Technicians who service rack servers need to draw a chassis right out to the front aisle, work on it from above, and either push it home or lift it away. They work alone or in pairs and often have no tools to hand. We need a 24-inch sliding rack rail kit: a left and a right rail, with all that holds them to a four-post 19-inch rack except the screws and nuts.

The rails must stay out while someone works, stay shut on their own, and stay out when empty while a chassis is fed back in. Chassis are two rack units high or more. The room is dry and heated, and nobody will lubricate the rails after sale.

The maker is a sheet-metal hardware firm. Its tools need 1.3 mm of flat beyond the last bend in a strip, and the tooling budget doesn't allow separate left-hand and right-hand versions.

| Need | Target or limit |
|---|---|
| Volume | 30,000 kits a year |
| Rated load, right out, centred along the rails | 38.6 kg (85 lb) a pair |
| Travel | 550 mm or more |
| Chassis width | 426 mm |
| Rack | EIA-310: 450 mm opening, hole columns 465.1 mm apart |
| Distance between front and rear posts | 660 to 990 mm |
| Fixing on each post | within one unit, 44.45 mm |
| Sag at the front, right out and loaded | 30 mm at most |
| End of travel | full load arriving at 0.15 m/s, no damage |
| Removing the chassis | no tools; 15 N of finger force a side at most |
| Push to start closing | 60 N a side at most |
| Life | 500 full strokes |
| Kit mass | 2.8 kg at most |
| Factory cost | 12 euros a kit at most |

## Design

**Getting 550 mm out of a 660 mm rack**

The pair is rated at 38.6 kg, so each rail carries 38.6 × 9.81 / 2 = 189 N. The shallowest rack leaves 660 mm between posts, and with 25 mm at each end for fixings the rail can be 610 mm long.

A rail of two members would need some 280 mm of overlap to carry the load, which leaves about 330 mm of travel. That fails, so I use three members. The inner one runs 320 mm in the middle one, and the middle one 290 mm in the outer one, 610 mm in all. Right out, they still overlap by 282 and 308 mm.

Plain sliding faces would be cheap. Closing starts with the inner member, whose load then hangs 21 mm ahead of the middle member. Supports 27 and 268 mm behind the middle member's front would carry 189 × 289 / 241 = 227 N and 189 × 48 / 241 = 38 N. At a friction of 0.2 that is 53 N of drag a side, which leaves only 7 N of the 60 N limit for a hold that keeps the rail out. So the members run on balls: hardened, 4.5 mm, bought, 152 in a kit.

**Twelve millimetres beside the chassis**

A 426 mm chassis in a 450 mm opening leaves 12 mm a side. The outer member never passes the posts, so only the other two must fit that gap. The whole section is 45 × 12.7 mm, and the back of the middle member lies 1.65 mm in front of the outer member's back. The moving part is therefore 11.05 mm deep and clears the post by 0.95 mm.

This works because each leg of the middle member is an S, with one raceway facing out and one facing in. The two ball rows nest beside each other instead of stacking. All raceways have a radius of 0.52 of the ball's diameter, so the balls locate the members sideways too. The balls are graded to a preload of 0.03 mm in the outer rows but only 0.005 mm in the inner rows, since the inner member has to skid over its balls when the chassis is taken away.

The members are 1.2 mm steel, roll formed from zinc-plated coil: HC340LA for the middle one and DC01 for the other two. Each section ends in the 1.3 mm of flat that the tools need. Aluminium extrusions would give softer raceways. Strip of 1.5 mm would be stiffer, but the three developed widths total about 152 mm, so 1.2 mm strip weighs 152 × 1.2 × 600 × 7.85e-6 = 0.86 kg a side. The thicker strip adds about 0.4 kg and takes a 2.5 kg kit past 2.8 kg.

Right out, the ends of the outer rows carry the load, so each outer cage has seven balls close together at each end and four between. These cages are acetal mouldings. The inner cage has to pass between the middle member's web and the latch, a gap of 1.5 mm at the latch's grip. Galvanised strip of 0.5 mm does that with 0.3 mm below it and 0.7 mm above.

**Held out, yet easy to close**

The inner member needs a stop, a hold that yields to a push, and a finger release. One lever does all three. It turns on a rivet inside the inner member, and its notch drops over a post at the mouth of the middle member. The notch's rear wall is undercut by about 7 degrees as seen from the pivot, so a pull draws it in. The front wall slopes, so a push cams it aside, at an estimated 44 N. To free the chassis, a finger presses the grip, which then stands ahead of the middle member. At 7.2 degrees the catch clears the post by 0.4 mm.

I size the stops for 250 N a side when the load arrives at 0.15 m/s. The flat contact in the notch is about 1.8 × 2.9 mm, or 48 MPa, which acetal can take. That force needs 19.3 × 0.15² / 250 = 0.0017 m of give, which the stop isn't shown to have. A separate 1.6 mm stainless hairpin returns the lever, because a moulded spring arm held under preload would relax.

The post belongs to a guide block of PA6-GF30. Its ramps lead the inner member back between the balls, and two prongs park the inner cage at the mouth while the chassis is away.

The middle member needs a firmer hold, or the chassis being fed in would push it home. A small lever at its rear, also PA6-GF30, drops a finger in front of a stud on the outer member. Over the last 40 mm or so of closing, the inner member's leg pushes that lever clear. Shut, the inner member's pinched tips grip the ends of a rubber bumper, which is also the middle member's rear stop.

**One bracket for every post**

Fixing the rail at the front post and reaching back with one long rear bracket would need 355 mm of reach plus some 70 mm of overlap, and a second die for the front. I use four equal brackets, 265 mm long, in 1.5 mm DC01. Their slots overlap those of the outer member. M4 pan heads, 3.1 mm high, sit in the 3.3 mm under the middle member's raised web. Each flange is 44.4 mm high and has four tapped M5 holes.

One slide serves left and right, and one bracket all four corners. That answers the tooling limit and helps the cost aim. At 60,000 slides a year, rolls, moulds and a progressive die pay for themselves, and rivets are headed from wire.

**Order of assembly**

The inner cage and its balls go into the middle member, then the guide block, its rivet and the lock's spring. Spring, latch and rivet go into the inner member, which is fed in from the rear with its front flange still flat; bent, the flange would hit the block. With that member drawn 70 mm out, the lock is riveted on. The outer cages and balls follow, then the outer member with its stud, whose stops and rear tab are formed in place. The bumper goes on last, and the four brackets are packed loose.

**Check against the brief**

- Volume: tools and processes are chosen for 30,000 kits.
- Load: to be tested. I estimate 113 MPa in the middle member at 38.6 kg. A 100 N lean on the chassis's front edge, about 625 mm out where the load hangs 320 mm out, makes it 113 × (1 + 100 × 625 / (379 × 320)) = 171 MPa. DC01 can yield from about 140 MPa, so the middle member is of HC340LA, which yields from about 340 MPa but costs more.
- Travel: met, 610 mm against 550 mm.
- Staying out while someone works: missed against a sideways push, until the hold locks.
- Staying shut: to be tested. The bumper's squeeze is drawn, but its holding force must be worked out.
- Staying out empty: to be tested with a chassis fed in against the middle lock.
- Chassis width and opening: met, with 0.95 mm a side at the post and 0.65 mm at the bracket's foot, which steps inwards.
- Hole columns: met within 0.3 mm overall, taken up by the screws' play in the posts.
- Post distance: met for fit, but a full load at 990 mm is still to be tested. At 660 mm nothing is spare. At 990 mm, with the rail centred, the rear screws can stand only 18 mm apart.
- One unit: met by the flange, 44.4 of 44.45 mm, if its tolerance runs downwards only.
- Sag: to be tested.
- End of travel: to be tested at 250 N a side, and with the full load at 0.15 m/s once the give is worked out. Short of 1.7 mm, the stops need a buffer.
- Removal: no tools needed; finger force to be tested, estimated at 9.5 N.
- Closing push: to be tested, estimated at 26 to 46 N as friction varies. Once the hold locks, a finger must free it first.
- Life: to be tested. Hollow raceways and hardened balls are there for it; the grease, which must last unrenewed, isn't in the model yet.
- Dry, heated room: met by zinc-plated and stainless steel.
- Mass: met, about 2.5 of 2.8 kg, but to be weighed again if the brackets change.
- Cost: not costed, and must be before release. Shared slides and brackets, one strip thickness for the members and mostly plain strip steel serve it.

Some weak spots stay open. The bracket is 48.6 mm high behind the post, so kits can't sit in adjacent units, which chassis of two units or more don't need. In the deepest racks the rail sits about 180 mm or more behind the front post, and the chassis must be screwed on that much further forward. Its weight then hangs ahead of the rails' centre, and they carry less than their rating. Its lever grows from about 320 to 500 mm, so a full load gives 113 × 500 / 320 = 177 MPa, and with the 100 N lean 113 × (379 × 500 + 100 × 805) / (379 × 320) = 252 MPa, too much for DC01 but not for HC340LA. The slide must still pass a test there, or a longer rear bracket must bring the rail up to the front post. At 425 mm it would run into the 265 mm front one in a 660 mm rack, so that one must then be shorter. Right out, the slide won't bear 250 N sideways. IEC 62368-1 asks for that, since a chassis leant on from the side could fall. The middle member's section modulus across is only about 50 mm³, so half that push makes 125 × 610 / 50 = 1,500 MPa, too much for any steel that fits the gap. The hold must therefore lock against a push until a finger frees it, clear of the middle member's mouth. One slide then pulls and the other pushes, 440 mm apart, and their stops must pass a test at 250 × 610 / 440 = 347 N each. That puts 347 / (1.8 × 2.9) = 66 MPa on the latch's notch, about where acetal yields, and 347 / (1.4 × 2.4) = 103 MPa on the middle lock's finger where it meets the stud. A steeper front wall in the notch is therefore not enough: both levers need larger faces, and the room for them has still to be worked out. The inner cage floats and can creep out of step. The inner member then skids over its balls to the end of its stroke, which brings the cage back into step. Removing a chassis means skidding over stopped balls, about 30 N a pair by estimate, besides the friction from its weight. An empty middle member goes home only when a finger pushes its lock aside. The buyer is still to be asked about this and the skidding.

Open points, none yet in the model that follows:

- Holding up release: the lock against a push, with larger faces on both levers and its sideways test, the test in a 990 mm rack, the stops' give or a buffer, the bumper's holding force, the grease and the costing.
- Waiting on the buyer's answer: any change to the middle lock or the skidding.
- Waiting on the 990 mm test: the longer rear bracket and the shorter front one.

design.py (build123d, millimetres) builds the pieces and their assembly, and ends with product, the parts list, where each made piece names the folder of its shop programs. Its other words: bodies: what moves as one, the first standing still; order: each copy with the way it comes from, and how far; show: about six seconds of the product at work; stands: false if it is held, hung or bolted down; mounted: what a wall, door or bench holds; set: formed after fitting; part_of: the larger machine; carries: the load of its use; yearly: how many are made in a year; spec: the ratings, loads, sizes and flows of such a product; tools: tool points with their payload.

FILE: design.py
from math import cos, degrees, radians, sin, tan

from build123d import *


# A slide: x runs back from its front, z from the outer member's back to the face on the chassis.
LENGTH, HEIGHT, DEPTH = 610, 45, 12.7
RATED_KG = 38.6  # on the pair, right out
KNOCK_N = 250  # on one slide, when that load meets a stop at 0.15 m/s
T, R = 1.2, 1.2  # strip and inside bend radius of the three members
EDGE = 1.3  # flat that the rolls need beyond the last bend
LANCE_R = 0.5  # inside radius of the lanced stops
QUARTER = radians(90) * (R + T / 2)  # length of a square bend
SLOT_W = 4.5  # clearance for M4, ISO 273
DRAFT = 1
DART_L, DART_H, DART_W, DART_PITCH = 6, 2.6, 4, 8  # two darts stiffen each bend that takes a knock

# Raceways: each leg of the middle member is an S that runs round an outer and an inner ball.
BALL = 4.5  # graded to the gauged raceways
PRELOADS = 0.03, 0.005  # outer and inner rows; the inner so light that its member skids out by hand
RACE = 0.52 * BALL
OUTER_SHIFT, INNER_SHIFT = (RACE - (BALL - preload) / 2 for preload in PRELOADS)  # a raceway's centre lies so far beyond its ball's
LEAN, MIDDLE_WRAP = 24, 30  # a raceway's reach round its ball, and that at the middle member's free edge
SIN, COS = sin(radians(LEAN)), cos(radians(LEAN))
CORNER = R + T + RACE  # from a raceway's centre to that of the web's corner
OUTER_BALL_Y = HEIGHT / 2 - T - RACE + OUTER_SHIFT
INNER_BALL_Y = OUTER_BALL_Y + OUTER_SHIFT + INNER_SHIFT - (2 * RACE + T) * COS
INNER_BALL_Z = DEPTH - R - T - CORNER * SIN
OUTER_BALL_Z = INNER_BALL_Z - (2 * RACE + T) * SIN

# Travels: a cage rolls half as far as its member.
INNER_TRAVEL, MIDDLE_TRAVEL = 320, 290

# Outer member. A section is listed from the centre line outward, as (flat, bend angle, inside radius).
OUTER_SLOPE = (OUTER_BALL_Z - T - R - (RACE - R) * SIN) / COS
OUTER_RETURN = 3  # flat between raceway and lip
OUTER_WEB = OUTER_BALL_Y - OUTER_SHIFT + (RACE - R) * COS - OUTER_SLOPE * SIN
OUTER_PATH = [(OUTER_WEB, 90 - LEAN, R), (OUTER_SLOPE, 2 * LEAN, RACE), (OUTER_RETURN, 90 - LEAN, R), (EDGE, 0, 0)]
OUTER_SLOTS = [(47.5, 10), (109, 10), (211, 70), (344, 70), (447, 70), (527, 70)]  # centre, length
OUTER_HOLES = [7, 56.5, 118]
STOP_X, STOP_L, STOP_ANGLE, STOP_FLAT = 9, 4.5, 115, 4.4  # two front stops lean across the outer cages' ends
TAB_X, TAB_W, TAB_HEAD, TAB_TOP = 600, 14, 15.2, 10.8  # rear tab; its head keeps the bumper on
TAB_ROOT = TAB_X - R  # the rolls leave the tab flat and it is bent with the stops
CUTOUT_X, CUTOUT_W, CUTOUT_R = TAB_ROOT - T / 2, 25, 2.5

# Bumper
BUMPER_W, BUMPER_T, BUMPER_Z, BUMPER_H = 21.2, 5.6, T + R, 7.4  # the inner member's tips squeeze past its ends and hold the slide shut
BUMPER_X, TAB_NECK_END = TAB_X + T / 2, TAB_ROOT + QUARTER + BUMPER_H
WAVE_R, WAVE_DEPTH, DART_PLAY = 3, 0.6, 0.3

# Middle member
MIDDLE_X, MIDDLE_END = 4, BUMPER_X - BUMPER_T / 2
MIDDLE_Z = OUTER_BALL_Z - CORNER * SIN - R - T
RIB_Y, RIB_Z, RAMP = 7, 4.5, 45  # the web is raised over M4 pan heads, ISO 7045: 8 x 3.1
RIB_TOP = RIB_Z + T
MIDDLE_WEB = OUTER_BALL_Y + OUTER_SHIFT - CORNER * COS
WINDOWS, WINDOW_W = [(211, 76), (340, 30), (406, 30)], 9  # for the bracket screws
LUG_X, LUG_ANGLE, LUG_WRAP = 590, 58, 15  # the legs' ends are slit, trimmed to that wrap and splayed across the outer cages
BACK_STOP_Y, BACK_STOP_W, BACK_STOP_FLAT = 12.7, 2.4, 1.8  # rear stops of the inner cage

# Inner member
INNER_END, INNER_Z = 606, DEPTH - T
INNER_WEB = INNER_BALL_Y + INNER_SHIFT - CORNER * COS
INNER_WAIST = INNER_BALL_Y + INNER_SHIFT - RACE - T
INNER_PATH = [(INNER_WEB, -90 - LEAN, R), (0, 2 * LEAN, RACE), (EDGE, 0, 0)]
INNER_SLOTS = [(38, 50), (115, 50), (196, 70), (297, 50), (390, 50), (547, 50)]
NOSE_W, NOSE_H, NOSE_R = 19, 7.2, 2  # front flange, which drives the middle member home
NOSE_DART_H, NOSE_DART_PITCH = 3.2, 13  # its darts stand close to the legs
NOSE_FLAT = QUARTER + NOSE_H - T - R  # the rolls leave it flat and it is bent after fitting
NOTCH = [(TAB_X, 7), (INNER_END, 8.5)]  # rear notch, half
PINCH = 0.5  # the tips beside the notch are pinched in, and lead the member into the balls

# Guide block: plate, base and guides close in on the inner member's legs, from 2 mm of play at the mouth.
BLOCK_END, BLOCK_Z = 24, MIDDLE_Z + T
BLOCK_Y, BLOCK_FLOOR, BLOCK_RIB_Y, BLOCK_NECK = 15, 5.4, 8.2, 0.7
PLATE_T, PLATE_Y, PLATE_NOSE, PLATE_LEAD_X = 1.2, 9.5, 6.5, 12
PLATE_TOP = RIB_TOP + PLATE_T
GUIDE_Y, GUIDE_TOP, LEAD_X, MOUTH_Y, MOUTH_Z, MOUTH_GAP = 12.65, 10.5, 9, 14.1, 3.5, 11.2
POST_L, POST_Y, POST_TOP, POST_FRONT, GUSSET_L, GUSSET_H = 6, 7.1, 11.1, 1.5, 7, 1
POST_END = LEAD_X + POST_L
BLOCK_RIVET, PEG_X, PEG_D = (17.5, 3.6), 9.5, 4.3  # rivet and peg share the pull on the post
PRONG_L, PRONG_Y, PRONG_W, BARB_H, BARB_BACK, BARB_NOSE = 11.2, 2.6, 1.4, 0.8, 0.6, 3  # two prongs keep the cage at the mouth while the chassis is out

# Cages
CAGE_T, CAGE_PITCH, CAGE_BALLS, CAGE_GAP = 0.5, 12.7, 20, 0.5  # right out, it stops that gap short of the block
CAGE_L = CAGE_PITCH * CAGE_BALLS
CAGE_X = BLOCK_END + CAGE_GAP + INNER_TRAVEL / 2
CAGE_PLAY, CAGE_RIB, CAGE_TOP = 0.3, 7.9, 11.7
CAGE_Y, POCKET = INNER_BALL_Y - 1.25, 4.3  # legs stand inside the ball rows, so that no ball drops out
CAGE_Z = RIB_TOP + CAGE_PLAY
CAGE_WINDOW_L = 15
KEYHOLE_X, KEYHOLE_D, KEYHOLE_NECK = 13.2, 8, 5.6  # takes the block's prongs
STRIP_L = LUG_X - STOP_X - MIDDLE_TRAVEL  # outer cage
STRIP_X = STOP_X + MIDDLE_TRAVEL / 2
STRIP_W, STRIP_LAND, STRIP_TAPER, STRIP_SEAT, STRIP_LIP = 8, 0.6, 38, 1.45, 0.9  # it follows the raceway with 0.3 of play
STRIP_ROW = [*range(6, 55, 8), 88, 126]  # balls from each end

# Shoulder rivets: a long one for the latch, short ones for block and lock. Tails are set flush in a countersink.
RIVET_D, RIVET_HOLE, RIVET_SINK = 3, 3.1, 4.5
SHOULDER_D, LONG_SHOULDER, HEAD_D, HEAD_H, HEAD_ROOM = 4.5, 2.4, 6.4, 0.8, 6.9
PIVOT_PLAY, END_PLAY, HUB_R = 0.1, 0.08, 4.9  # a side

# Latch: a short lever whose notch drops over the block's post. The front half of the fourth slot stays free for a screw.
PIVOT_X = 358
LATCH_T, LATCH_Z, LATCH_PRESS = 3, 8.2, 7.2  # pressed so many degrees, it lies on the far leg with the catch 0.4 clear
CATCH_X, CATCH_Y, CATCH_LEAN = POST_END + INNER_TRAVEL, 9.6, 12  # the notch's rear wall stops the pull; 7 degrees of undercut draw it in
NOTCH_Y, HOLD_X, HOLD_ANGLE = POST_Y - 0.4, CATCH_X - POST_L - 0.5, 75  # its front wall is 60 degrees to the pivot's radius and yields to about 44 N
CREST_L, LATCH_RAMP = 1.4, 8
TAIL_X, GRIP_L, GRIP_Y, GRIP_W, GRIP_H = 298, 18, -0.3, 2.6, 1  # raised finger grip, with 10.7 of room beside it

# Middle lock: right out, its finger drops in front of a stud on the outer member; the closing inner member pushes its wing aside.
LOCK_X, LOCK_Y, LOCK_L, LOCK_T, LOCK_SWING = 556, 4, 28, 2.3, 5.2  # pivot; drawn tripped, it swings so many degrees to lock
LOCK_Z, LOCK_END = RIB_TOP + END_PLAY, LOCK_X + LOCK_L
LOCK_BACK = 1.3  # degrees that it can give the other way, for the pinched tip to pass
WING_Y, WING_L = -7, 3  # where the wing's ramp starts, and its land
FINGER_Y, FINGER_W, FINGER_L, FINGER_TIP, FINGER_Z = 6.7, 1.4, 10, 0.8, 1.7  # locked, it still passes beside the bracket screws' heads
FINGER_LEAN = 8  # a push on the middle member draws it in a little
FINGER_WINDOW = (LOCK_END - FINGER_L - 1, LOCK_END + 1.5, FINGER_Y - LOCK_L * sin(radians(LOCK_SWING)))  # front, rear, and the edge that stops it
STUD_D, STUD_H, STUD_Y, LOCK_PLAY = 3.6, 2.9, 4.6, 1
STUD_X = LOCK_END - MIDDLE_TRAVEL + LOCK_PLAY + STUD_D / 2

# Hairpin springs, as (wire, leg, radius, spread as fitted, degrees more when free). Each loop is shut in round a boss of its lever.
LATCH_SPRING, LOCK_SPRING = (1.6, 34, 3.5, 1, 3), (0.8, 18, 2, 2, 11)
WIRE_PLAY = 0.15
SEAT_X, SEAT_Y, SEAT_L, SEAT_FLAT = LOCK_X + 22, -0.9, 3, 0.5  # tab of the middle member for the lock's spring
LATCH_SPRING_AT = Location((314, LATCH_SPRING[0] / 2 - INNER_WEB - R, INNER_Z - R), (0, 0, 4))  # its first leg lies in the inner member's bend
LOCK_SPRING_AT = Location((SEAT_X + 2, SEAT_Y + LANCE_R - LOCK_SPRING[0] / 2, RIB_TOP + LANCE_R), (0, 0, 180))

# Bracket: x runs back from the face on the post, z up from the lips' edges.
BRACKET_L, BRACKET_W, BRACKET_H, BRACKET_T, BRACKET_R = 265, 48.6, 8, 1.5, 1.5
BRACKET_Z = BRACKET_H - BRACKET_T
BRACKET_SLOTS = [(82.5, 55), (162.5, 85), (238, 45)]
STEP_X, STEP_H, STEP_ANGLE = 25, 1, 22  # the slide's ends come up to the steps, so the posts stand 660 apart or more
RELIEF_X, LIP_X, RELIEF_Y, RELIEF_R = 28, 34.5, 20.4, 0.8
FLANGE_W, FLANGE_H, FLANGE_R = 44.4, 17, 2  # within one unit of EIA-310
RACK_HOLES, RACK_HOLE_H = (-15.875, -6.35, 6.35, 15.875), 8  # EIA-310: 31.75 and 12.7 apart
RACK_THREAD, COLLAR_H = 5, 1  # M5 in extruded collars

SLIDES = [Location((0, 80, 0)), Location((0, 0, DEPTH), (180, 0, 0))]
BRACKETS = [Location((x, y, 0), (0, 0, turn)) for x, y, turn in [(31, -79, 0), (320, -80, 0), (25, -146, -1.2), (318, -150, -1)]]


def joggle(t, radius, angle, rise):
    """The sloped flat between the two bends of a step, and the width that the step takes."""
    a, radii = radians(angle), 2 * radius + t
    flat = (rise - radii * (1 - cos(a))) / sin(a)
    return flat, radii * sin(a) + flat * cos(a)


RAMP_L, RAMP_W = joggle(T, R, RAMP, RIB_Z - MIDDLE_Z)
MIDDLE_PATH = [(RIB_Y, -RAMP, R), (RAMP_L, RAMP, R), (MIDDLE_WEB - RIB_Y - RAMP_W, 90 + LEAN, R),
               (0, -2 * LEAN, RACE), (0, LEAN + MIDDLE_WRAP, RACE), (EDGE, 0, 0)]
WINDOW_PATH = [MIDDLE_PATH[0], (RAMP_L - T - 0.05, 0, 0)]
TRIMMED_PATH = [*MIDDLE_PATH[:4], (0, LEAN + LUG_WRAP, RACE)]
LUG_FLAT = radians(90 + LEAN - LUG_ANGLE) * (R + T / 2) + radians(3 * LEAN + LUG_WRAP) * (RACE + T / 2)
LUG_PATH = [*MIDDLE_PATH[:2], (MIDDLE_PATH[2][0], LUG_ANGLE, R), (LUG_FLAT, 0, 0)]
CAGE_RAMP_L, CAGE_RAMP_W = joggle(CAGE_T, CAGE_T, RAMP, RIB_Z - MIDDLE_Z)
CAGE_LEG_Z = MIDDLE_Z + T + CAGE_PLAY + 2 * CAGE_T
CAGE_PATH = [(CAGE_RIB, -RAMP, CAGE_T), (CAGE_RAMP_L, RAMP, CAGE_T),
             (CAGE_Y - CAGE_T - CAGE_RIB - CAGE_RAMP_W, 90, CAGE_T), (CAGE_TOP - CAGE_LEG_Z, 0, 0)]
CAGE_POCKETS = [(i + 0.5) * CAGE_PITCH for i in range(CAGE_BALLS)]
CAGE_WINDOWS = [(i * CAGE_PITCH, CAGE_WINDOW_L) for i in range(3, CAGE_BALLS, 2)]
STRIP_POCKETS = STRIP_ROW + [STRIP_L - x for x in STRIP_ROW[::-1]]
STEP_L, STEP_W = joggle(BRACKET_T, BRACKET_R, STEP_ANGLE, STEP_H)
BRACKET_BEND = BRACKET_R + BRACKET_T
LIP_PATH = [(BRACKET_W / 2 - BRACKET_BEND, -90, BRACKET_R), (BRACKET_H - BRACKET_BEND, 0, 0)]
FOOT_PATH = [(RELIEF_X - STEP_X, -STEP_ANGLE, BRACKET_R), (STEP_L, STEP_ANGLE, BRACKET_R),
             (STEP_X - STEP_W - BRACKET_BEND, 90, BRACKET_R), (FLANGE_H - BRACKET_BEND, 0, 0)]


def centre_line(path, start, t):
    """Flats and bends that start along +x; t is added to the diameter of each bend."""
    with BuildLine() as line:
        tip, way = Vector(start), Vector(1, 0)
        for flat, angle, radius in path:
            if flat:
                tip = Line(tip, tip + way * flat) @ 1
            if angle:
                arc = JernArc(tip, way, radius + t / 2, angle)
                tip, way = arc @ 1, arc % 1
    return line.wire()


def hairpin_line(wire, leg, radius, spread, free):
    return centre_line([(leg, 180 - spread, radius), (leg, 0, 0)], (0, 0), 0)


def hairpin_points(spring, place):
    """The centre of a fitted hairpin's loop, and the tip that presses on its lever."""
    return [(place * Pos(point)).position for point in (spring[1:3], hairpin_line(*spring) @ 1)]


LATCH_LOOP, LATCH_TIP = hairpin_points(LATCH_SPRING, LATCH_SPRING_AT)
LOCK_LOOP, LOCK_TIP = hairpin_points(LOCK_SPRING, LOCK_SPRING_AT)


def bent(path, t, z, both=True):
    """The section of a strip that starts level, its underside at z, and follows the path to one side or both."""
    with BuildSketch() as section:
        trace(centre_line(path, (0, z + t / 2), t), line_width=t)
        if both:
            mirror(about=Plane.YZ)
    return section.sketch


def slots(rows, width):
    """Slots on the centre line, each given as (centre, length)."""
    with BuildSketch() as sketch:
        for x, length in rows:
            with Locations((x, 0)):
                SlotOverall(length, width)
    return sketch.sketch


def darts(x, z, run, rise, width, pitch):
    """Two wedges in the corner (x, z) of a bend."""
    with BuildPart() as wedges:
        with BuildSketch(Plane.XZ.offset(pitch / 2), Plane.XZ.offset(-pitch / 2)):
            with Locations((x, z)):
                Polygon((0, 0), (run, 0), (0, rise), align=None)
        extrude(amount=width / 2, both=True)
    return wedges.part


def lance(places, width, angle, flat):
    """Cuts a window from each place along its x, and bends that much metal up from the root."""
    flap = extrude(Plane.XZ * bent([(0, angle, LANCE_R), (flat, 0, 0)], T, 0, both=False), width / 2, both=True, mode=Mode.PRIVATE)
    with Locations(places):
        Box(radians(angle) * (LANCE_R + T / 2) + flat, width, T, align=(Align.MIN, Align.CENTER, Align.MIN), mode=Mode.SUBTRACT)
        add(flap)


def rivet_hole(*point, down=False):
    with Locations(Location(point, (0 if down else 180, 0, 0))):
        CounterSinkHole(RIVET_HOLE / 2, RIVET_SINK / 2, T, counter_sink_angle=90)


def make_outer_member(formed=True):
    """As set, or as it leaves the rolls, with the tab flat and no stops."""
    with BuildPart() as outer:
        extrude(Plane.YZ * bent(OUTER_PATH, T, 0), LENGTH)
        with BuildSketch():
            add(slots(OUTER_SLOTS, SLOT_W))
            with Locations([(x, 0) for x in OUTER_HOLES]):
                Circle(SLOT_W / 2)
            with Locations((LENGTH, 0)):
                RectangleRounded(2 * (LENGTH - CUTOUT_X), CUTOUT_W, CUTOUT_R)
        extrude(amount=T, mode=Mode.SUBTRACT)
        rivet_hole(STUD_X, STUD_Y, 0)
        neck = [(TAB_ROOT - CUTOUT_X, 90, R), (BUMPER_H, 0, 0)] if formed else [(TAB_NECK_END - CUTOUT_X, 0, 0)]
        extrude(Plane.XZ.shift_origin((CUTOUT_X, 0, 0)) * bent(neck, T, 0, both=False), TAB_W / 2, both=True)
        with BuildSketch(Location((BUMPER_X, 0, BUMPER_Z + BUMPER_H)) if formed else Location((TAB_NECK_END, 0, T / 2), (0, 90, 0))):
            Rectangle(T, TAB_HEAD)
        extrude(amount=TAB_TOP - BUMPER_Z - BUMPER_H)
        if formed:  # the tab's darts, and the front stops
            add(darts(TAB_X, T, -DART_L, DART_H, DART_W, DART_PITCH))
            add(darts(TAB_X + T, 0, -DART_L, DART_H, DART_W - 2 * T, DART_PITCH), mode=Mode.SUBTRACT)
            lance([Location((STOP_X - STOP_L / 2, side * OUTER_WEB, 0), -side * 90) for side in (1, -1)], STOP_L, STOP_ANGLE, STOP_FLAT)
    return outer.part


def make_middle_member(formed=True):
    """As set, or as it leaves the rolls, without its stops."""
    front, rear, edge = FINGER_WINDOW
    y, z, _ = centre_line(WINDOW_PATH, (0, RIB_Z + T / 2), T) @ 1
    with BuildPart() as middle:
        extrude(Plane.YZ.offset(MIDDLE_X) * bent(MIDDLE_PATH, T, RIB_Z), LUG_X - MIDDLE_X)
        extrude(Plane.YZ.offset(LUG_X) * bent(LUG_PATH if formed else TRIMMED_PATH, T, RIB_Z), MIDDLE_END - LUG_X)
        with BuildSketch():
            add(slots(WINDOWS, WINDOW_W))
            with Locations((PEG_X, 0)):
                Circle(PEG_D / 2 + PIVOT_PLAY)
        extrude(amount=DEPTH, mode=Mode.SUBTRACT)
        with BuildSketch(Plane.YZ.offset(front)):  # the finger's window reaches down the slope
            Polygon((edge, 0), (y - z, 0), (y + RIB_TOP - z, RIB_TOP), (edge, RIB_TOP), align=None)
        extrude(amount=rear - front, mode=Mode.SUBTRACT)
        rivet_hole(*BLOCK_RIVET, RIB_Z)
        rivet_hole(LOCK_X, LOCK_Y, RIB_Z)
        if formed:  # the inner cage's rear stops, and the seat of the lock's spring
            root = CAGE_X + CAGE_L + LANCE_R + T
            lance([Location((root, side * BACK_STOP_Y, MIDDLE_Z), 180) for side in (1, -1)], BACK_STOP_W, 90, BACK_STOP_FLAT)
            lance([Location((SEAT_X, SEAT_Y, RIB_Z), 90)], SEAT_L, 90, SEAT_FLAT)
    return middle.part


def make_inner_member(formed=True):
    """As set, or as it leaves the rolls, with the front flange flat and the tips straight."""
    (root_x, root_y), (_, mouth_y) = NOTCH
    pinch = PINCH if formed else 0
    with BuildPart() as inner:
        way = Vector(INNER_END - root_x, -pinch)
        extrude(Plane.YZ.offset(root_x) * bent(INNER_PATH, T, INNER_Z, both=False), way.length, dir=way)
        with BuildSketch(Plane.XY.offset(INNER_Z)):
            Polygon((root_x, -root_y), (INNER_END, -root_y), (INNER_END, mouth_y - pinch), (root_x, root_y), align=None)
        extrude(amount=T, mode=Mode.SUBTRACT)
        mirror(about=Plane.XZ)
        extrude(Plane.YZ.offset(T + R) * bent(INNER_PATH, T, INNER_Z), root_x - T - R)
        extrude(slots(INNER_SLOTS, SLOT_W), DEPTH, mode=Mode.SUBTRACT)
        rivet_hole(PIVOT_X, 0, DEPTH, down=True)
        nose = [(0, -90, R), (NOSE_H - T - R, 0, 0)] if formed else [(NOSE_FLAT, 0, 0)]
        extrude(Plane((T + R, 0, 0), (-1, 0, 0), (0, 1, 0)) * bent(nose, T, INNER_Z, both=False), NOSE_W / 2, both=True)
        tip = inner.edges().filter_by(Axis.X).group_by(Axis.Z)[0] if formed else inner.edges().filter_by(Axis.Z).group_by(Axis.X)[0]
        fillet(tip, NOSE_R)
        if formed:
            add(darts(T, INNER_Z, DART_L, -NOSE_DART_H, DART_W, NOSE_DART_PITCH))
            add(darts(0, DEPTH, DART_L, -NOSE_DART_H, DART_W - 2 * T, NOSE_DART_PITCH), mode=Mode.SUBTRACT)
    return inner.part

def make_inner_cage():
    with BuildPart() as cage:
        extrude(Plane.YZ * bent(CAGE_PATH, CAGE_T, CAGE_Z), CAGE_L)
        with BuildSketch():
            add(slots(CAGE_WINDOWS, WINDOW_W))
            with Locations((KEYHOLE_X, 0)):
                Circle(KEYHOLE_D / 2)
                Rectangle(KEYHOLE_X, KEYHOLE_NECK, align=(Align.MAX, Align.CENTER))
        extrude(amount=DEPTH, mode=Mode.SUBTRACT)
        with BuildSketch(Plane.XZ.offset(CAGE_Y), Plane.XZ.offset(-CAGE_Y)):
            with Locations([(x, INNER_BALL_Z) for x in CAGE_POCKETS]):
                Circle(POCKET / 2)
        extrude(amount=CAGE_T, both=True, mode=Mode.SUBTRACT)
    return cage.part


def make_outer_cage():
    """Its balls' centres lie on the x axis; they snap in from +z, past a lip 0.08 under their radius."""
    with BuildPart() as strip:
        with BuildSketch(Plane.YZ):
            with Locations((0, -STRIP_SEAT)):
                Rectangle(STRIP_W, STRIP_LAND, align=(Align.CENTER, Align.MIN))
            with Locations((0, STRIP_LAND - STRIP_SEAT)):
                Trapezoid(STRIP_W, STRIP_SEAT + STRIP_LIP - STRIP_LAND, 90 - STRIP_TAPER, align=(Align.CENTER, Align.MIN))
        extrude(amount=STRIP_L)
        with Locations([(x, 0) for x in STRIP_POCKETS]):
            Sphere(BALL / 2 + 0.1, mode=Mode.SUBTRACT)
    return strip.part


def rib_section():
    """The room that the guide block leaves for the middle member's raised web."""
    rise = RIB_Z - MIDDLE_Z
    with BuildSketch(Plane.YZ) as section:
        with Locations((0, BLOCK_Z)):
            Trapezoid(2 * (BLOCK_RIB_Y + rise), rise, RAMP, align=(Align.CENTER, Align.MIN))
    return section.sketch

def make_guide_block():
    floor, barb_x = Plane.XY.offset(BLOCK_Z), BLOCK_END + PRONG_L
    with BuildPart() as block:
        with BuildSketch(floor):  # base, under the inner member's legs, with a ramp at the mouth
            Polygon((MIDDLE_X, BLOCK_Y), (MIDDLE_X, MOUTH_GAP), (LEAD_X, MOUTH_GAP + MOUTH_Z - BLOCK_FLOOR), (LEAD_X, 0),
                    (BLOCK_END, 0), (BLOCK_END, BLOCK_Y), align=None)
            mirror(about=Plane.XZ)
        extrude(amount=BLOCK_FLOOR - BLOCK_Z, taper=DRAFT)
        with BuildSketch(Plane.XZ):
            Polygon((MIDDLE_X, MOUTH_Z), (LEAD_X, BLOCK_FLOOR), (MIDDLE_X, BLOCK_FLOOR), align=None)
        extrude(amount=HEIGHT / 2, both=True, mode=Mode.SUBTRACT)
        with BuildSketch(floor):  # plate, which reaches forward to the inner member's flange
            Polygon((T, 0), (BLOCK_END, 0), (BLOCK_END, PLATE_Y), (PLATE_LEAD_X, PLATE_Y), (T, PLATE_NOSE), align=None)
            mirror(about=Plane.XZ)
        extrude(amount=PLATE_TOP - BLOCK_Z, taper=DRAFT)
        with BuildSketch(Plane.YZ.offset(LEAD_X + 1)):  # necks over the slopes of the raised web
            with Locations((0, BLOCK_FLOOR)):
                Trapezoid(2 * (PLATE_Y + BLOCK_NECK), PLATE_TOP - BLOCK_FLOOR, RAMP, align=(Align.CENTER, Align.MIN))
        extrude(amount=BLOCK_END - LEAD_X - 1.5)
        with BuildSketch(floor):  # guides, in the raceways
            Polygon((MIDDLE_X, MOUTH_Y), (LEAD_X, GUIDE_Y), (BLOCK_END, GUIDE_Y), (BLOCK_END, BLOCK_Y), (MIDDLE_X, BLOCK_Y), align=None)
            mirror(about=Plane.XZ)
        extrude(amount=GUIDE_TOP - BLOCK_Z, taper=DRAFT)
        extrude(rib_section(), BLOCK_END, mode=Mode.SUBTRACT)
        with BuildSketch(Plane.XY.offset(RIB_TOP)):  # prongs
            with Locations((barb_x, PRONG_Y)):
                Polygon((-PRONG_L - 1, 0), (-PRONG_L - 1, -PRONG_W), (BARB_NOSE, -PRONG_W), (BARB_NOSE, -0.3),
                        (BARB_BACK + 0.3, BARB_H), (BARB_BACK, BARB_H), (0, 0), align=None)
            mirror(about=Plane.XZ)
        extrude(amount=PLATE_T)
        with BuildSketch(Plane.XY.offset(PLATE_TOP)) as post:  # clear of the chassis screws' heads; its rear face lies flat on the notch's wall
            lean = (PLATE_Y - POST_Y) * tan(radians(CATCH_LEAN))
            Polygon((LEAD_X, POST_Y), (POST_END, POST_Y), (POST_END + lean, PLATE_Y - 0.1), (PLATE_LEAD_X, PLATE_Y - 0.1), (LEAD_X, POST_Y + POST_FRONT), align=None)
            fillet(post.vertices().group_by(Axis.Y)[0], 0.4)
        extrude(amount=POST_TOP - PLATE_TOP, taper=DRAFT / 2)
        with BuildSketch(Plane.XZ.offset(-(POST_Y + PLATE_Y) / 2)):
            with Locations((POST_END, PLATE_TOP)):
                Polygon((-1, 0), (GUSSET_L, 0), (0, GUSSET_H), (-1, GUSSET_H), align=None)
        extrude(amount=POST_FRONT / 2, both=True)
        with Locations((PEG_X, 0, RIB_TOP)):
            Cylinder(PEG_D / 2, T - PIVOT_PLAY, align=(Align.CENTER, Align.CENTER, Align.MAX))
        with Locations((*BLOCK_RIVET, PLATE_TOP)):
            Hole(SHOULDER_D / 2 + PIVOT_PLAY)
    return block.part


def latch_back(x):
    """The edge that lies along the inner member's far leg when the latch is pressed."""
    return x, (PIVOT_X - x) * tan(radians(LATCH_PRESS)) - INNER_WAIST / cos(radians(LATCH_PRESS))


def make_latch():
    hold_foot, hold_top = (HOLD_X - (y - POST_Y) / tan(radians(HOLD_ANGLE)) for y in (NOTCH_Y, INNER_WAIST))
    catch_foot, catch_top = (CATCH_X + (y - POST_Y) * tan(radians(CATCH_LEAN)) for y in (NOTCH_Y, CATCH_Y))
    wire, _, radius, *_ = LATCH_SPRING
    room, seat = radius + wire / 2 + WIRE_PLAY, LATCH_TIP.Y + wire / 2
    with BuildPart() as latch:
        with BuildSketch(Plane.XY.offset(LATCH_Z)) as outline:
            Polygon(latch_back(TAIL_X), latch_back(PIVOT_X - 2), (PIVOT_X, -HUB_R), (PIVOT_X, HUB_R), (catch_top, CATCH_Y), (catch_foot, NOTCH_Y),
                    (hold_foot, NOTCH_Y), (hold_top, INNER_WAIST), (hold_top - CREST_L, INNER_WAIST),
                    (hold_top - CREST_L - LATCH_RAMP, NOTCH_Y), (TAIL_X + GRIP_L, GRIP_Y), (TAIL_X, GRIP_Y), align=None)
            fillet(outline.vertices().filter_by_position(Axis.X, TAIL_X, TAIL_X + GRIP_L + 0.1), 1)
            fillet(outline.vertices().filter_by_position(Axis.X, hold_top, catch_top + 0.1), 0.3)
        extrude(amount=LATCH_T, taper=DRAFT / 2)
        with BuildSketch(Plane.XZ.offset(-GRIP_Y)):  # the grip is ramped at both ends, and rides over cage and block
            with Locations((TAIL_X + GRIP_L / 2, LATCH_Z)):
                Trapezoid(GRIP_L - 2, GRIP_H, 30, rotation=180, align=(Align.CENTER, Align.MIN))
        extrude(amount=GRIP_W)
        with BuildSketch(Plane.XY.offset(LATCH_LOOP.Z - wire / 2 - WIRE_PLAY)):  # the spring's bay, shut by the web
            Polygon((LATCH_TIP.X - 1.5, -HEIGHT / 2), (LATCH_LOOP.X + room, -HEIGHT / 2), (LATCH_LOOP.X + room, LATCH_LOOP.Y + room),
                    (LATCH_TIP.X + 9, LATCH_LOOP.Y + room), (LATCH_TIP.X + 0.5, seat), (LATCH_TIP.X - 1.5, seat), align=None)
            with Locations((LATCH_LOOP.X, LATCH_LOOP.Y)):
                Circle(room - wire - 2 * WIRE_PLAY, mode=Mode.SUBTRACT)
        extrude(amount=LATCH_T, mode=Mode.SUBTRACT)
        with BuildSketch(Plane.XY.offset(LATCH_Z)):
            with Locations((PIVOT_X, 0)):
                Circle(HUB_R)
        extrude(amount=INNER_Z - END_PLAY - LATCH_Z, taper=DRAFT / 2)
        with Locations(Location((PIVOT_X, 0, LATCH_Z), (180, 0, 0))):
            CounterBoreHole(SHOULDER_D / 2 + PIVOT_PLAY, HEAD_ROOM / 2, INNER_Z - LONG_SHOULDER + END_PLAY - LATCH_Z)
    return latch.part


def make_lock():
    wire, _, radius, *_ = LOCK_SPRING
    room, seat, back = radius + wire / 2 + WIRE_PLAY, LOCK_TIP.Y - wire / 2, LOCK_Y + HUB_R
    with BuildPart() as lock:
        with BuildSketch(Plane.XY.offset(LOCK_Z)) as outline:
            Polygon((LOCK_X + 1, WING_Y), (LOCK_END - WING_L, -INNER_WAIST), (LOCK_END, -INNER_WAIST), (LOCK_END, back),
                    (LOCK_X - HUB_R, back), (LOCK_X - HUB_R, 0), align=None)
            fillet(outline.vertices().group_by(Axis.X)[0], HUB_R - 1)
        extrude(amount=LOCK_T, taper=DRAFT)
        with BuildSketch(Plane.XY.offset(LOCK_Z)):  # the finger's ramp rides over the stud on the way out
            with Locations((LOCK_END, FINGER_Y)):
                Polygon((0, 0), (-FINGER_W * tan(radians(FINGER_LEAN)), FINGER_W), (-FINGER_L, FINGER_W), (-FINGER_L, FINGER_W - FINGER_TIP), align=None)
        extrude(amount=FINGER_Z - LOCK_Z, taper=DRAFT / 2)
        with BuildSketch(Plane.XY.offset(LOCK_Z)):  # the spring's bay, shut by the web, with room for the swing past the seat
            Polygon((LOCK_LOOP.X - room, LOCK_LOOP.Y - room), (LOCK_TIP.X - 4, seat - 0.5), (LOCK_TIP.X - 1, seat), (LOCK_TIP.X + 1.5, seat),
                    (LOCK_TIP.X + 1.5, LOCK_Y - 0.5), (SEAT_X - SEAT_L, LOCK_Y - 0.5), (LOCK_LOOP.X - room, LOCK_LOOP.Y + room), align=None)
            with Locations((LOCK_LOOP.X, LOCK_LOOP.Y)):
                Circle(room - wire - 2 * WIRE_PLAY, mode=Mode.SUBTRACT)
        extrude(amount=wire + 2 * WIRE_PLAY, mode=Mode.SUBTRACT)
        with Locations((LOCK_X, LOCK_Y, LOCK_Z + LOCK_T)):
            CounterBoreHole(SHOULDER_D / 2 + PIVOT_PLAY, HEAD_ROOM / 2, LOCK_T - PLATE_T + 2 * END_PLAY)
    return lock.part


def hairpin(spring):
    with BuildPart() as wire:
        with BuildSketch(Plane.YZ):
            Circle(spring[0] / 2)
        sweep(path=hairpin_line(*spring))
    return wire.part


def make_latch_spring():
    return hairpin(LATCH_SPRING)


def make_lock_spring():
    return hairpin(LOCK_SPRING)


def riveted(steps, formed):
    """A tail that lies flush on z = 0 once it is set, and steps (diameter, height) above the sheet."""
    sink = (RIVET_SINK - RIVET_D) / 2
    stock = sink * ((RIVET_SINK / RIVET_D) ** 2 + RIVET_SINK / RIVET_D - 2) / 3  # fills the countersink
    profile = [(0, 0), (RIVET_SINK / 2, 0), (RIVET_D / 2, sink)] if formed else [(0, -stock), (RIVET_D / 2, -stock)]
    profile.append((RIVET_D / 2, T))
    for diameter, height in steps:
        z = profile[-1][1]
        profile += [(diameter / 2, z), (diameter / 2, z + height)]
    with BuildPart() as rivet:
        with BuildSketch(Plane.XZ):
            Polygon(*profile, (0, profile[-1][1]), align=None)
        revolve(axis=Axis.Z)
        fillet(rivet.edges().sort_by(Axis.Z)[-1], 0.4)
    return rivet.part


def make_latch_rivet(formed=True):
    return riveted([(SHOULDER_D, LONG_SHOULDER), (HEAD_D, HEAD_H)], formed)


def make_short_rivet(formed=True):
    return riveted([(SHOULDER_D, PLATE_T), (HEAD_D, HEAD_H)], formed)


def make_lock_stud(formed=True):
    return riveted([(STUD_D, STUD_H)], formed)


def make_bumper():
    with BuildPart() as bumper:
        with BuildSketch():
            SlotOverall(BUMPER_W, BUMPER_T, rotation=90)
            with GridLocations(BUMPER_T + 2 * (WAVE_R - WAVE_DEPTH), DART_PITCH, 2, 2):
                Circle(WAVE_R, mode=Mode.SUBTRACT)
            Rectangle(T, TAB_W, mode=Mode.SUBTRACT)
        extrude(amount=BUMPER_H)
        with GridLocations(0, DART_PITCH, 1, 2):  # notches over the tab's darts
            Box(BUMPER_T, DART_W + 2 * DART_PLAY, T + DART_H - BUMPER_Z, align=(Align.MAX, Align.CENTER, Align.MIN), mode=Mode.SUBTRACT)
    return bumper.part


def make_bracket():
    foot_z = BRACKET_Z - STEP_H
    with BuildPart() as bracket:
        extrude(Plane.YZ.offset(LIP_X) * bent(LIP_PATH, BRACKET_T, BRACKET_Z), BRACKET_L - LIP_X)
        with BuildSketch(Plane.XY.offset(BRACKET_Z)):  # neck between the reliefs
            with Locations(((RELIEF_X + LIP_X) / 2, 0)):
                Rectangle(LIP_X - RELIEF_X, 2 * LIP_PATH[0][0])
                with GridLocations(0, 2 * RELIEF_Y + FLANGE_W, 1, 2):
                    RectangleRounded(LIP_X - RELIEF_X, FLANGE_W, RELIEF_R, mode=Mode.SUBTRACT)
        extrude(amount=BRACKET_T)
        extrude(Plane((RELIEF_X, 0, 0), (-1, 0, 0), (0, 1, 0)) * bent(FOOT_PATH, BRACKET_T, BRACKET_Z, both=False), FLANGE_W / 2, both=True)
        fillet(bracket.edges().filter_by(Axis.X).group_by(Axis.Z)[-1], FLANGE_R)
        extrude(slots(BRACKET_SLOTS, SLOT_W), BRACKET_H, mode=Mode.SUBTRACT)
        for diameter, mode in ((RACK_THREAD + BRACKET_T, Mode.ADD), (RACK_THREAD, Mode.SUBTRACT)):
            with BuildSketch(Plane.YZ):
                with Locations([(y, foot_z + RACK_HOLE_H) for y in RACK_HOLES]):
                    Circle(diameter / 2)
            extrude(amount=BRACKET_T + COLLAR_H, mode=mode)
    return bracket.part


def make_ball():
    with BuildPart() as ball:
        Sphere(BALL / 2)
    return ball.part


if __name__ == "__main__":
    outer, middle, inner = make_outer_member(), make_middle_member(), make_inner_member()
    cage, strip, block, latch, lock = make_inner_cage(), make_outer_cage(), make_guide_block(), make_latch(), make_lock()
    bumper, bracket, ball = make_bumper(), make_bracket(), make_ball()
    latch_rivet, rivet, stud = make_latch_rivet(), make_short_rivet(), make_lock_stud()
    latch_spring, lock_spring = make_latch_spring(), make_lock_spring()
    strips = [slide * Location((STRIP_X, side * OUTER_BALL_Y, OUTER_BALL_Z), (-side * 90, 0, 0)) for slide in SLIDES for side in (1, -1)]
    rows = [slide * Pos(CAGE_X, side * INNER_BALL_Y, INNER_BALL_Z) for slide in SLIDES for side in (1, -1)]
    assembly = Compound(children=[
        *[slide * outer for slide in SLIDES],  # Outer member
        *[slide * middle for slide in SLIDES],  # Middle member
        *[slide * inner for slide in SLIDES],  # Inner member
        *[slide * Pos(CAGE_X, 0, 0) * cage for slide in SLIDES],  # Inner cage
        *[row * Pos(x, 0, 0) * ball for row in rows for x in CAGE_POCKETS],  # Inner ball
        *[place * strip for place in strips],  # Outer cage
        *[place * Pos(x, 0, 0) * ball for place in strips for x in STRIP_POCKETS],  # Outer ball
        *[slide * block for slide in SLIDES],  # Guide block
        *[slide * Pos(*BLOCK_RIVET, RIB_Z) * rivet for slide in SLIDES],  # Block rivet
        *[slide * latch for slide in SLIDES],  # Latch
        *[slide * Location((PIVOT_X, 0, DEPTH), (180, 0, 0)) * latch_rivet for slide in SLIDES],  # Latch rivet
        *[slide * LATCH_SPRING_AT * latch_spring for slide in SLIDES],  # Latch spring
        *[slide * lock for slide in SLIDES],  # Middle lock
        *[slide * Pos(LOCK_X, LOCK_Y, RIB_Z) * rivet for slide in SLIDES],  # Lock rivet
        *[slide * LOCK_SPRING_AT * lock_spring for slide in SLIDES],  # Lock spring
        *[slide * Pos(STUD_X, STUD_Y, 0) * stud for slide in SLIDES],  # Lock stud
        *[slide * Pos(BUMPER_X, 0, BUMPER_Z) * bumper for slide in SLIDES],  # Bumper
        *[place * bracket for place in BRACKETS],  # Bracket
    ])


def row_of(name, count, row):
    return [f"{name}-{(row - 1) * count + i + 1}" for i in range(count)]

def slide_entries(n):
    """What slide n brings to the product. Its two sides are rows 2 n - 1 and 2 n."""
    up = 1 if n == 1 else -1
    outer, middle, inner, cage, block, block_rivet, bumper = (f"{name}-{n}" for name in (
        "Outer member", "Middle member", "Inner member", "Inner cage", "Guide block", "Block rivet", "Bumper"))
    latch, pivot, spring, lock, lock_rivet, lock_spring, stud = (f"{name}-{n}" for name in (
        "Latch", "Latch rivet", "Latch spring", "Middle lock", "Lock rivet", "Lock spring", "Lock stud"))
    rows = {2 * n - 1: 1, 2 * n: -1}
    inner_balls = {row: row_of("Inner ball", CAGE_BALLS, row) for row in rows}
    outer_balls = {row: row_of("Outer ball", len(STRIP_POCKETS), row) for row in rows}

    def at(*point):
        return list((SLIDES[n - 1] * Pos(*point)).position)

    def slide(name, on, travel):
        return {"name": name, "type": "slide", "on": on, "moves": name, "at": at(LENGTH / 2, 0, DEPTH / 2), "axis": [-1, 0, 0], "range": [0, travel]}

    def lever(name, on, pivot_at, way, swing):
        return {"name": name, "type": "hinge", "on": on, "moves": name, "at": at(*pivot_at), "axis": [0, 0, way * up], "range": swing}

    bodies = {f"middle {n}": [middle, block, block_rivet, lock_rivet], f"inner {n}": [inner, pivot],
              f"latch {n}": [latch, spring], f"lock {n}": [lock, lock_spring]}
    # The lock holds the middle member right out; shut, it is caught between the inner member's flange and the bumper
    # The bumper holds the inner member only shut; right out the latch holds it, and with the latch pressed it comes out
    joints = [{**slide(f"middle {n}", "frame", MIDDLE_TRAVEL), "holds_by": [stud, lock]},
              {**slide(f"inner {n}", f"middle {n}", INNER_TRAVEL), "holds_by": [bumper, inner], "comes_out": True},
              lever(f"latch {n}", f"inner {n}", (PIVOT_X, 0, LATCH_Z + LATCH_T / 2), 1, [0, LATCH_PRESS]),
              {**lever(f"lock {n}", f"middle {n}", (LOCK_X, LOCK_Y, LOCK_Z + LOCK_T / 2), -1, [-LOCK_BACK, LOCK_SWING]), "after": {f"inner {n}": 100}}]
    prongs = [{"name": f"prong {row}", "of": block, "at": at(BLOCK_END, side * (PRONG_Y - PRONG_W / 2), RIB_TOP), "axis": [0, 0, -side * up], "range": [0, 4],
               "box": sorted([[BLOCK_END, 0, RIB_Z], [BLOCK_END + PRONG_L + BARB_NOSE + 1, side * KEYHOLE_D / 2, LATCH_Z]])} for row, side in rows.items()]
    drawn_out = {copy: [-70, 0, 0] for copy in (inner, spring, latch, pivot)}  # bares lock and tab for fitting; the cage rolls along
    couples = []

    def rolls(name, copy, balls, centre, on, track, drive, member, travel):
        """A cage whose balls roll between a track and a member."""
        bodies.update({name: [copy, *balls[1:]], f"ball of {name}": balls[:1]})
        joints.extend([slide(name, on, travel / 2), {"name": f"ball of {name}", "type": "hinge", "on": name, "moves": f"ball of {name}",
                                                     "at": at(*centre), "axis": [0, 0, -up if centre[1] > 0 else up]}])
        couples.extend({"follows": follower, "drive": drive, "ratio": ratio, "between": [balls[0], raceway], "friction": True, "planet": True}
                       for follower, ratio, raceway in ((name, 0.5, track), (f"ball of {name}", degrees(1 / BALL), member)))

    rolls(f"inner cage {n}", cage, sum(inner_balls.values(), []), (CAGE_X + CAGE_POCKETS[0], INNER_BALL_Y, INNER_BALL_Z),
          f"middle {n}", middle, f"inner {n}", inner, INNER_TRAVEL)
    for row, side in rows.items():
        rolls(f"outer cage {row}", f"Outer cage-{row}", outer_balls[row], (STRIP_X + STRIP_POCKETS[0], side * OUTER_BALL_Y, OUTER_BALL_Z),
              "frame", outer, f"middle {n}", middle, MIDDLE_TRAVEL)
    return {
        "bodies": bodies, "joints": joints, "couples": couples,
        # The block rivet's tail is set in the middle member; the block lies under its ready-made head
        "joins": [[block_rivet, middle, "stake"], [block_rivet, block, "stake"], [pivot, inner, "stake"], [lock_rivet, middle, "stake"],
                  [stud, outer, "stake"], [bumper, outer, "snap"]],
        "springs": [{"copy": spring, "from": [f"inner {n}", at(*LATCH_SPRING_AT.position)], "to": [f"latch {n}", at(*LATCH_TIP)]},
                    {"copy": lock_spring, "from": [f"middle {n}", at(*LOCK_SPRING_AT.position)], "to": [f"lock {n}", at(*LOCK_TIP)]}],
        "limbs": prongs,
        "followers": [{"joint": f"latch {n}", "between": [latch, block], "toward": -1},
                      {"joint": f"lock {n}", "between": [lock, inner, stud], "toward": 1},
                      *[{"joint": prong["name"], "between": [prong["name"], cage], "toward": -1} for prong in prongs]],
        "bends": [[bumper, inner]],
        "stops": [{"joint": f"middle {n}", "at": 0, "between": [middle, bumper]},
                  {"joint": f"middle {n}", "at": MIDDLE_TRAVEL, "between": [middle, f"Outer cage-{2 * n}"]},  # both cages, against the front stops
                  {"joint": f"inner {n}", "at": 0, "between": [inner, block]},
                  {"joint": f"inner {n}", "at": INNER_TRAVEL, "between": [latch, block]},
                  {"joint": f"latch {n}", "at": 0, "between": [latch, inner]},  # pressed, it stops on the inner member's other leg
                  {"joint": f"lock {n}", "at": LOCK_SWING, "between": [lock, middle]}],
        "order": [
            {"group": f"slide {n}", "steps": [
                {"put": [cage]},
                # feed tubes drop the balls into the pockets just as the middle member closes over them
                *[{"put": inner_balls[row], "from": [0, side * up, 0], "travel": 10} for row, side in rows.items()],
                {"put": [middle], "from": [-1, 0, 0], "travel": 480},
                *[{"put": [copy], "from": [0, 0, up], "travel": 15} for copy in (block, block_rivet, lock_spring)],
                {"group": f"chassis member {n}", "steps": [
                    {"put": [inner]}, *[{"put": [copy], "from": [0, 0, -up], "travel": 12} for copy in (spring, latch, pivot)]]},
                # fed in from the rear, with the flange still flat, so that it passes over cage and block
                {"put": [f"@chassis member {n}"], "from": [1, 0, 0], "travel": LENGTH + 10},
                *[{"put": [copy], "from": [0, 0, up], "travel": 15, "aside": drawn_out} for copy in (lock, lock_rivet)],
                *[{"put": copies, "from": [0, side * up, 0], "travel": 10} for row, side in rows.items() for copies in ([f"Outer cage-{row}"], outer_balls[row])],
                {"group": f"cabinet member {n}", "steps": [{"put": [outer]}, {"put": [stud], "from": [0, 0, up], "travel": 15}]},
                {"put": [f"@cabinet member {n}"], "from": [-1, 0, 0], "travel": LENGTH + 10},
                {"put": [bumper], "from": [0, 0, up], "travel": 15, "aside": drawn_out}]},
            {"put": [f"@slide {n}"], "from": [0, 0, 1], "travel": 30}],
    }


FIRST, SECOND = slide_entries(1), slide_entries(2)
STEEL = {"material": "steel DC01", "finish": "zinc steel"}
RIVET = {"material": "cold-heading steel C10C", "finish": "zinc steel", "set": True}
SPRING = {"material": "stainless spring steel 301", "finish": "stainless steel", "flexible": True}
BRACKET_COPIES = row_of("Bracket", len(BRACKETS), 1)
product = {
    "name": "24-inch sliding rack rail kit",
    "yearly": 30000,
    "pieces": {
        "Outer member": {"folder": "outer_member", **STEEL, "set": True},
        "Middle member": {"folder": "middle_member", **STEEL, "material": "steel HC340LA", "set": True},
        "Inner member": {"folder": "inner_member", **STEEL, "set": True},
        "Inner cage": {"folder": "inner_cage", "material": "galvanised steel DX51D", "finish": "zinc steel"},
        "Outer cage": {"folder": "outer_cage", "material": "acetal (POM)", "finish": "black plastic"},
        "Guide block": {"folder": "guide_block", "material": "PA6-GF30", "finish": "black plastic"},
        "Block rivet": {"folder": "short_rivet", **RIVET},
        "Latch": {"folder": "latch", "material": "acetal (POM)", "finish": "black plastic"},
        "Latch rivet": {"folder": "latch_rivet", **RIVET},
        "Latch spring": {"folder": "latch_spring", **SPRING},
        "Middle lock": {"folder": "lock", "material": "PA6-GF30", "finish": "light grey plastic"},
        "Lock rivet": {"folder": "short_rivet", **RIVET},
        "Lock spring": {"folder": "lock_spring", **SPRING},
        "Lock stud": {"folder": "lock_stud", **RIVET},
        "Bumper": {"folder": "bumper", "material": "rubber NBR", "finish": "black rubber"},
        "Bracket": {"folder": "bracket", **STEEL},
        "Inner ball": {"bought": f"BALL {BALL}"},
        "Outer ball": {"bought": f"BALL {BALL}"},
    },
    "bodies": {"frame": [*(f"{name}-{n}" for name in ("Outer member", "Bumper", "Lock stud") for n in (1, 2)), *BRACKET_COPIES],
               **FIRST["bodies"], **SECOND["bodies"]},
    **{key: FIRST[key] + SECOND[key] for key in ("joins", "joints", "couples", "springs", "limbs", "followers", "bends", "stops")},
    "order": [*FIRST["order"], *SECOND["order"], {"put": BRACKET_COPIES, "from": [0, 0, 1], "travel": 30}],
    # Only the brackets go on the posts. The fitter sets them to depth and clamps the outer members to them with M4 screws
    "stands": False, "part_of": "19-inch four-post rack", "mounted": ["Outer member-1", "Outer member-2", *BRACKET_COPIES],
    "carries": [{"on": ["Inner member-1", "Inner member-2"], "newtons": round(RATED_KG * 9.81), "way": [0, -1, 0]}],  # in the rack the slides stand on edge
    "show": [{"move": {"inner 1": INNER_TRAVEL, "inner 2": INNER_TRAVEL}, "seconds": 1.3},
             {"move": {"middle 1": MIDDLE_TRAVEL, "middle 2": MIDDLE_TRAVEL}, "seconds": 1.7},
             {"move": {"inner 1": 0, "inner 2": 0}, "seconds": 1.3},
             {"move": {"middle 1": 0, "middle 2": 0}, "seconds": 1.7}],
    "spec": {"rated_kg": RATED_KG, "grams": 2500, "mates": [["Bracket-1", "rack 19 rail"]],
             "loads": [{"joint": joint, "newtons": KNOCK_N} for joint in ("inner 1", "middle 1")],
             "swap": {"pull": [-1, 0, 0], "grip": "Inner member-1", "release": "latch 1", "tools": False}},  # both slides at once
}
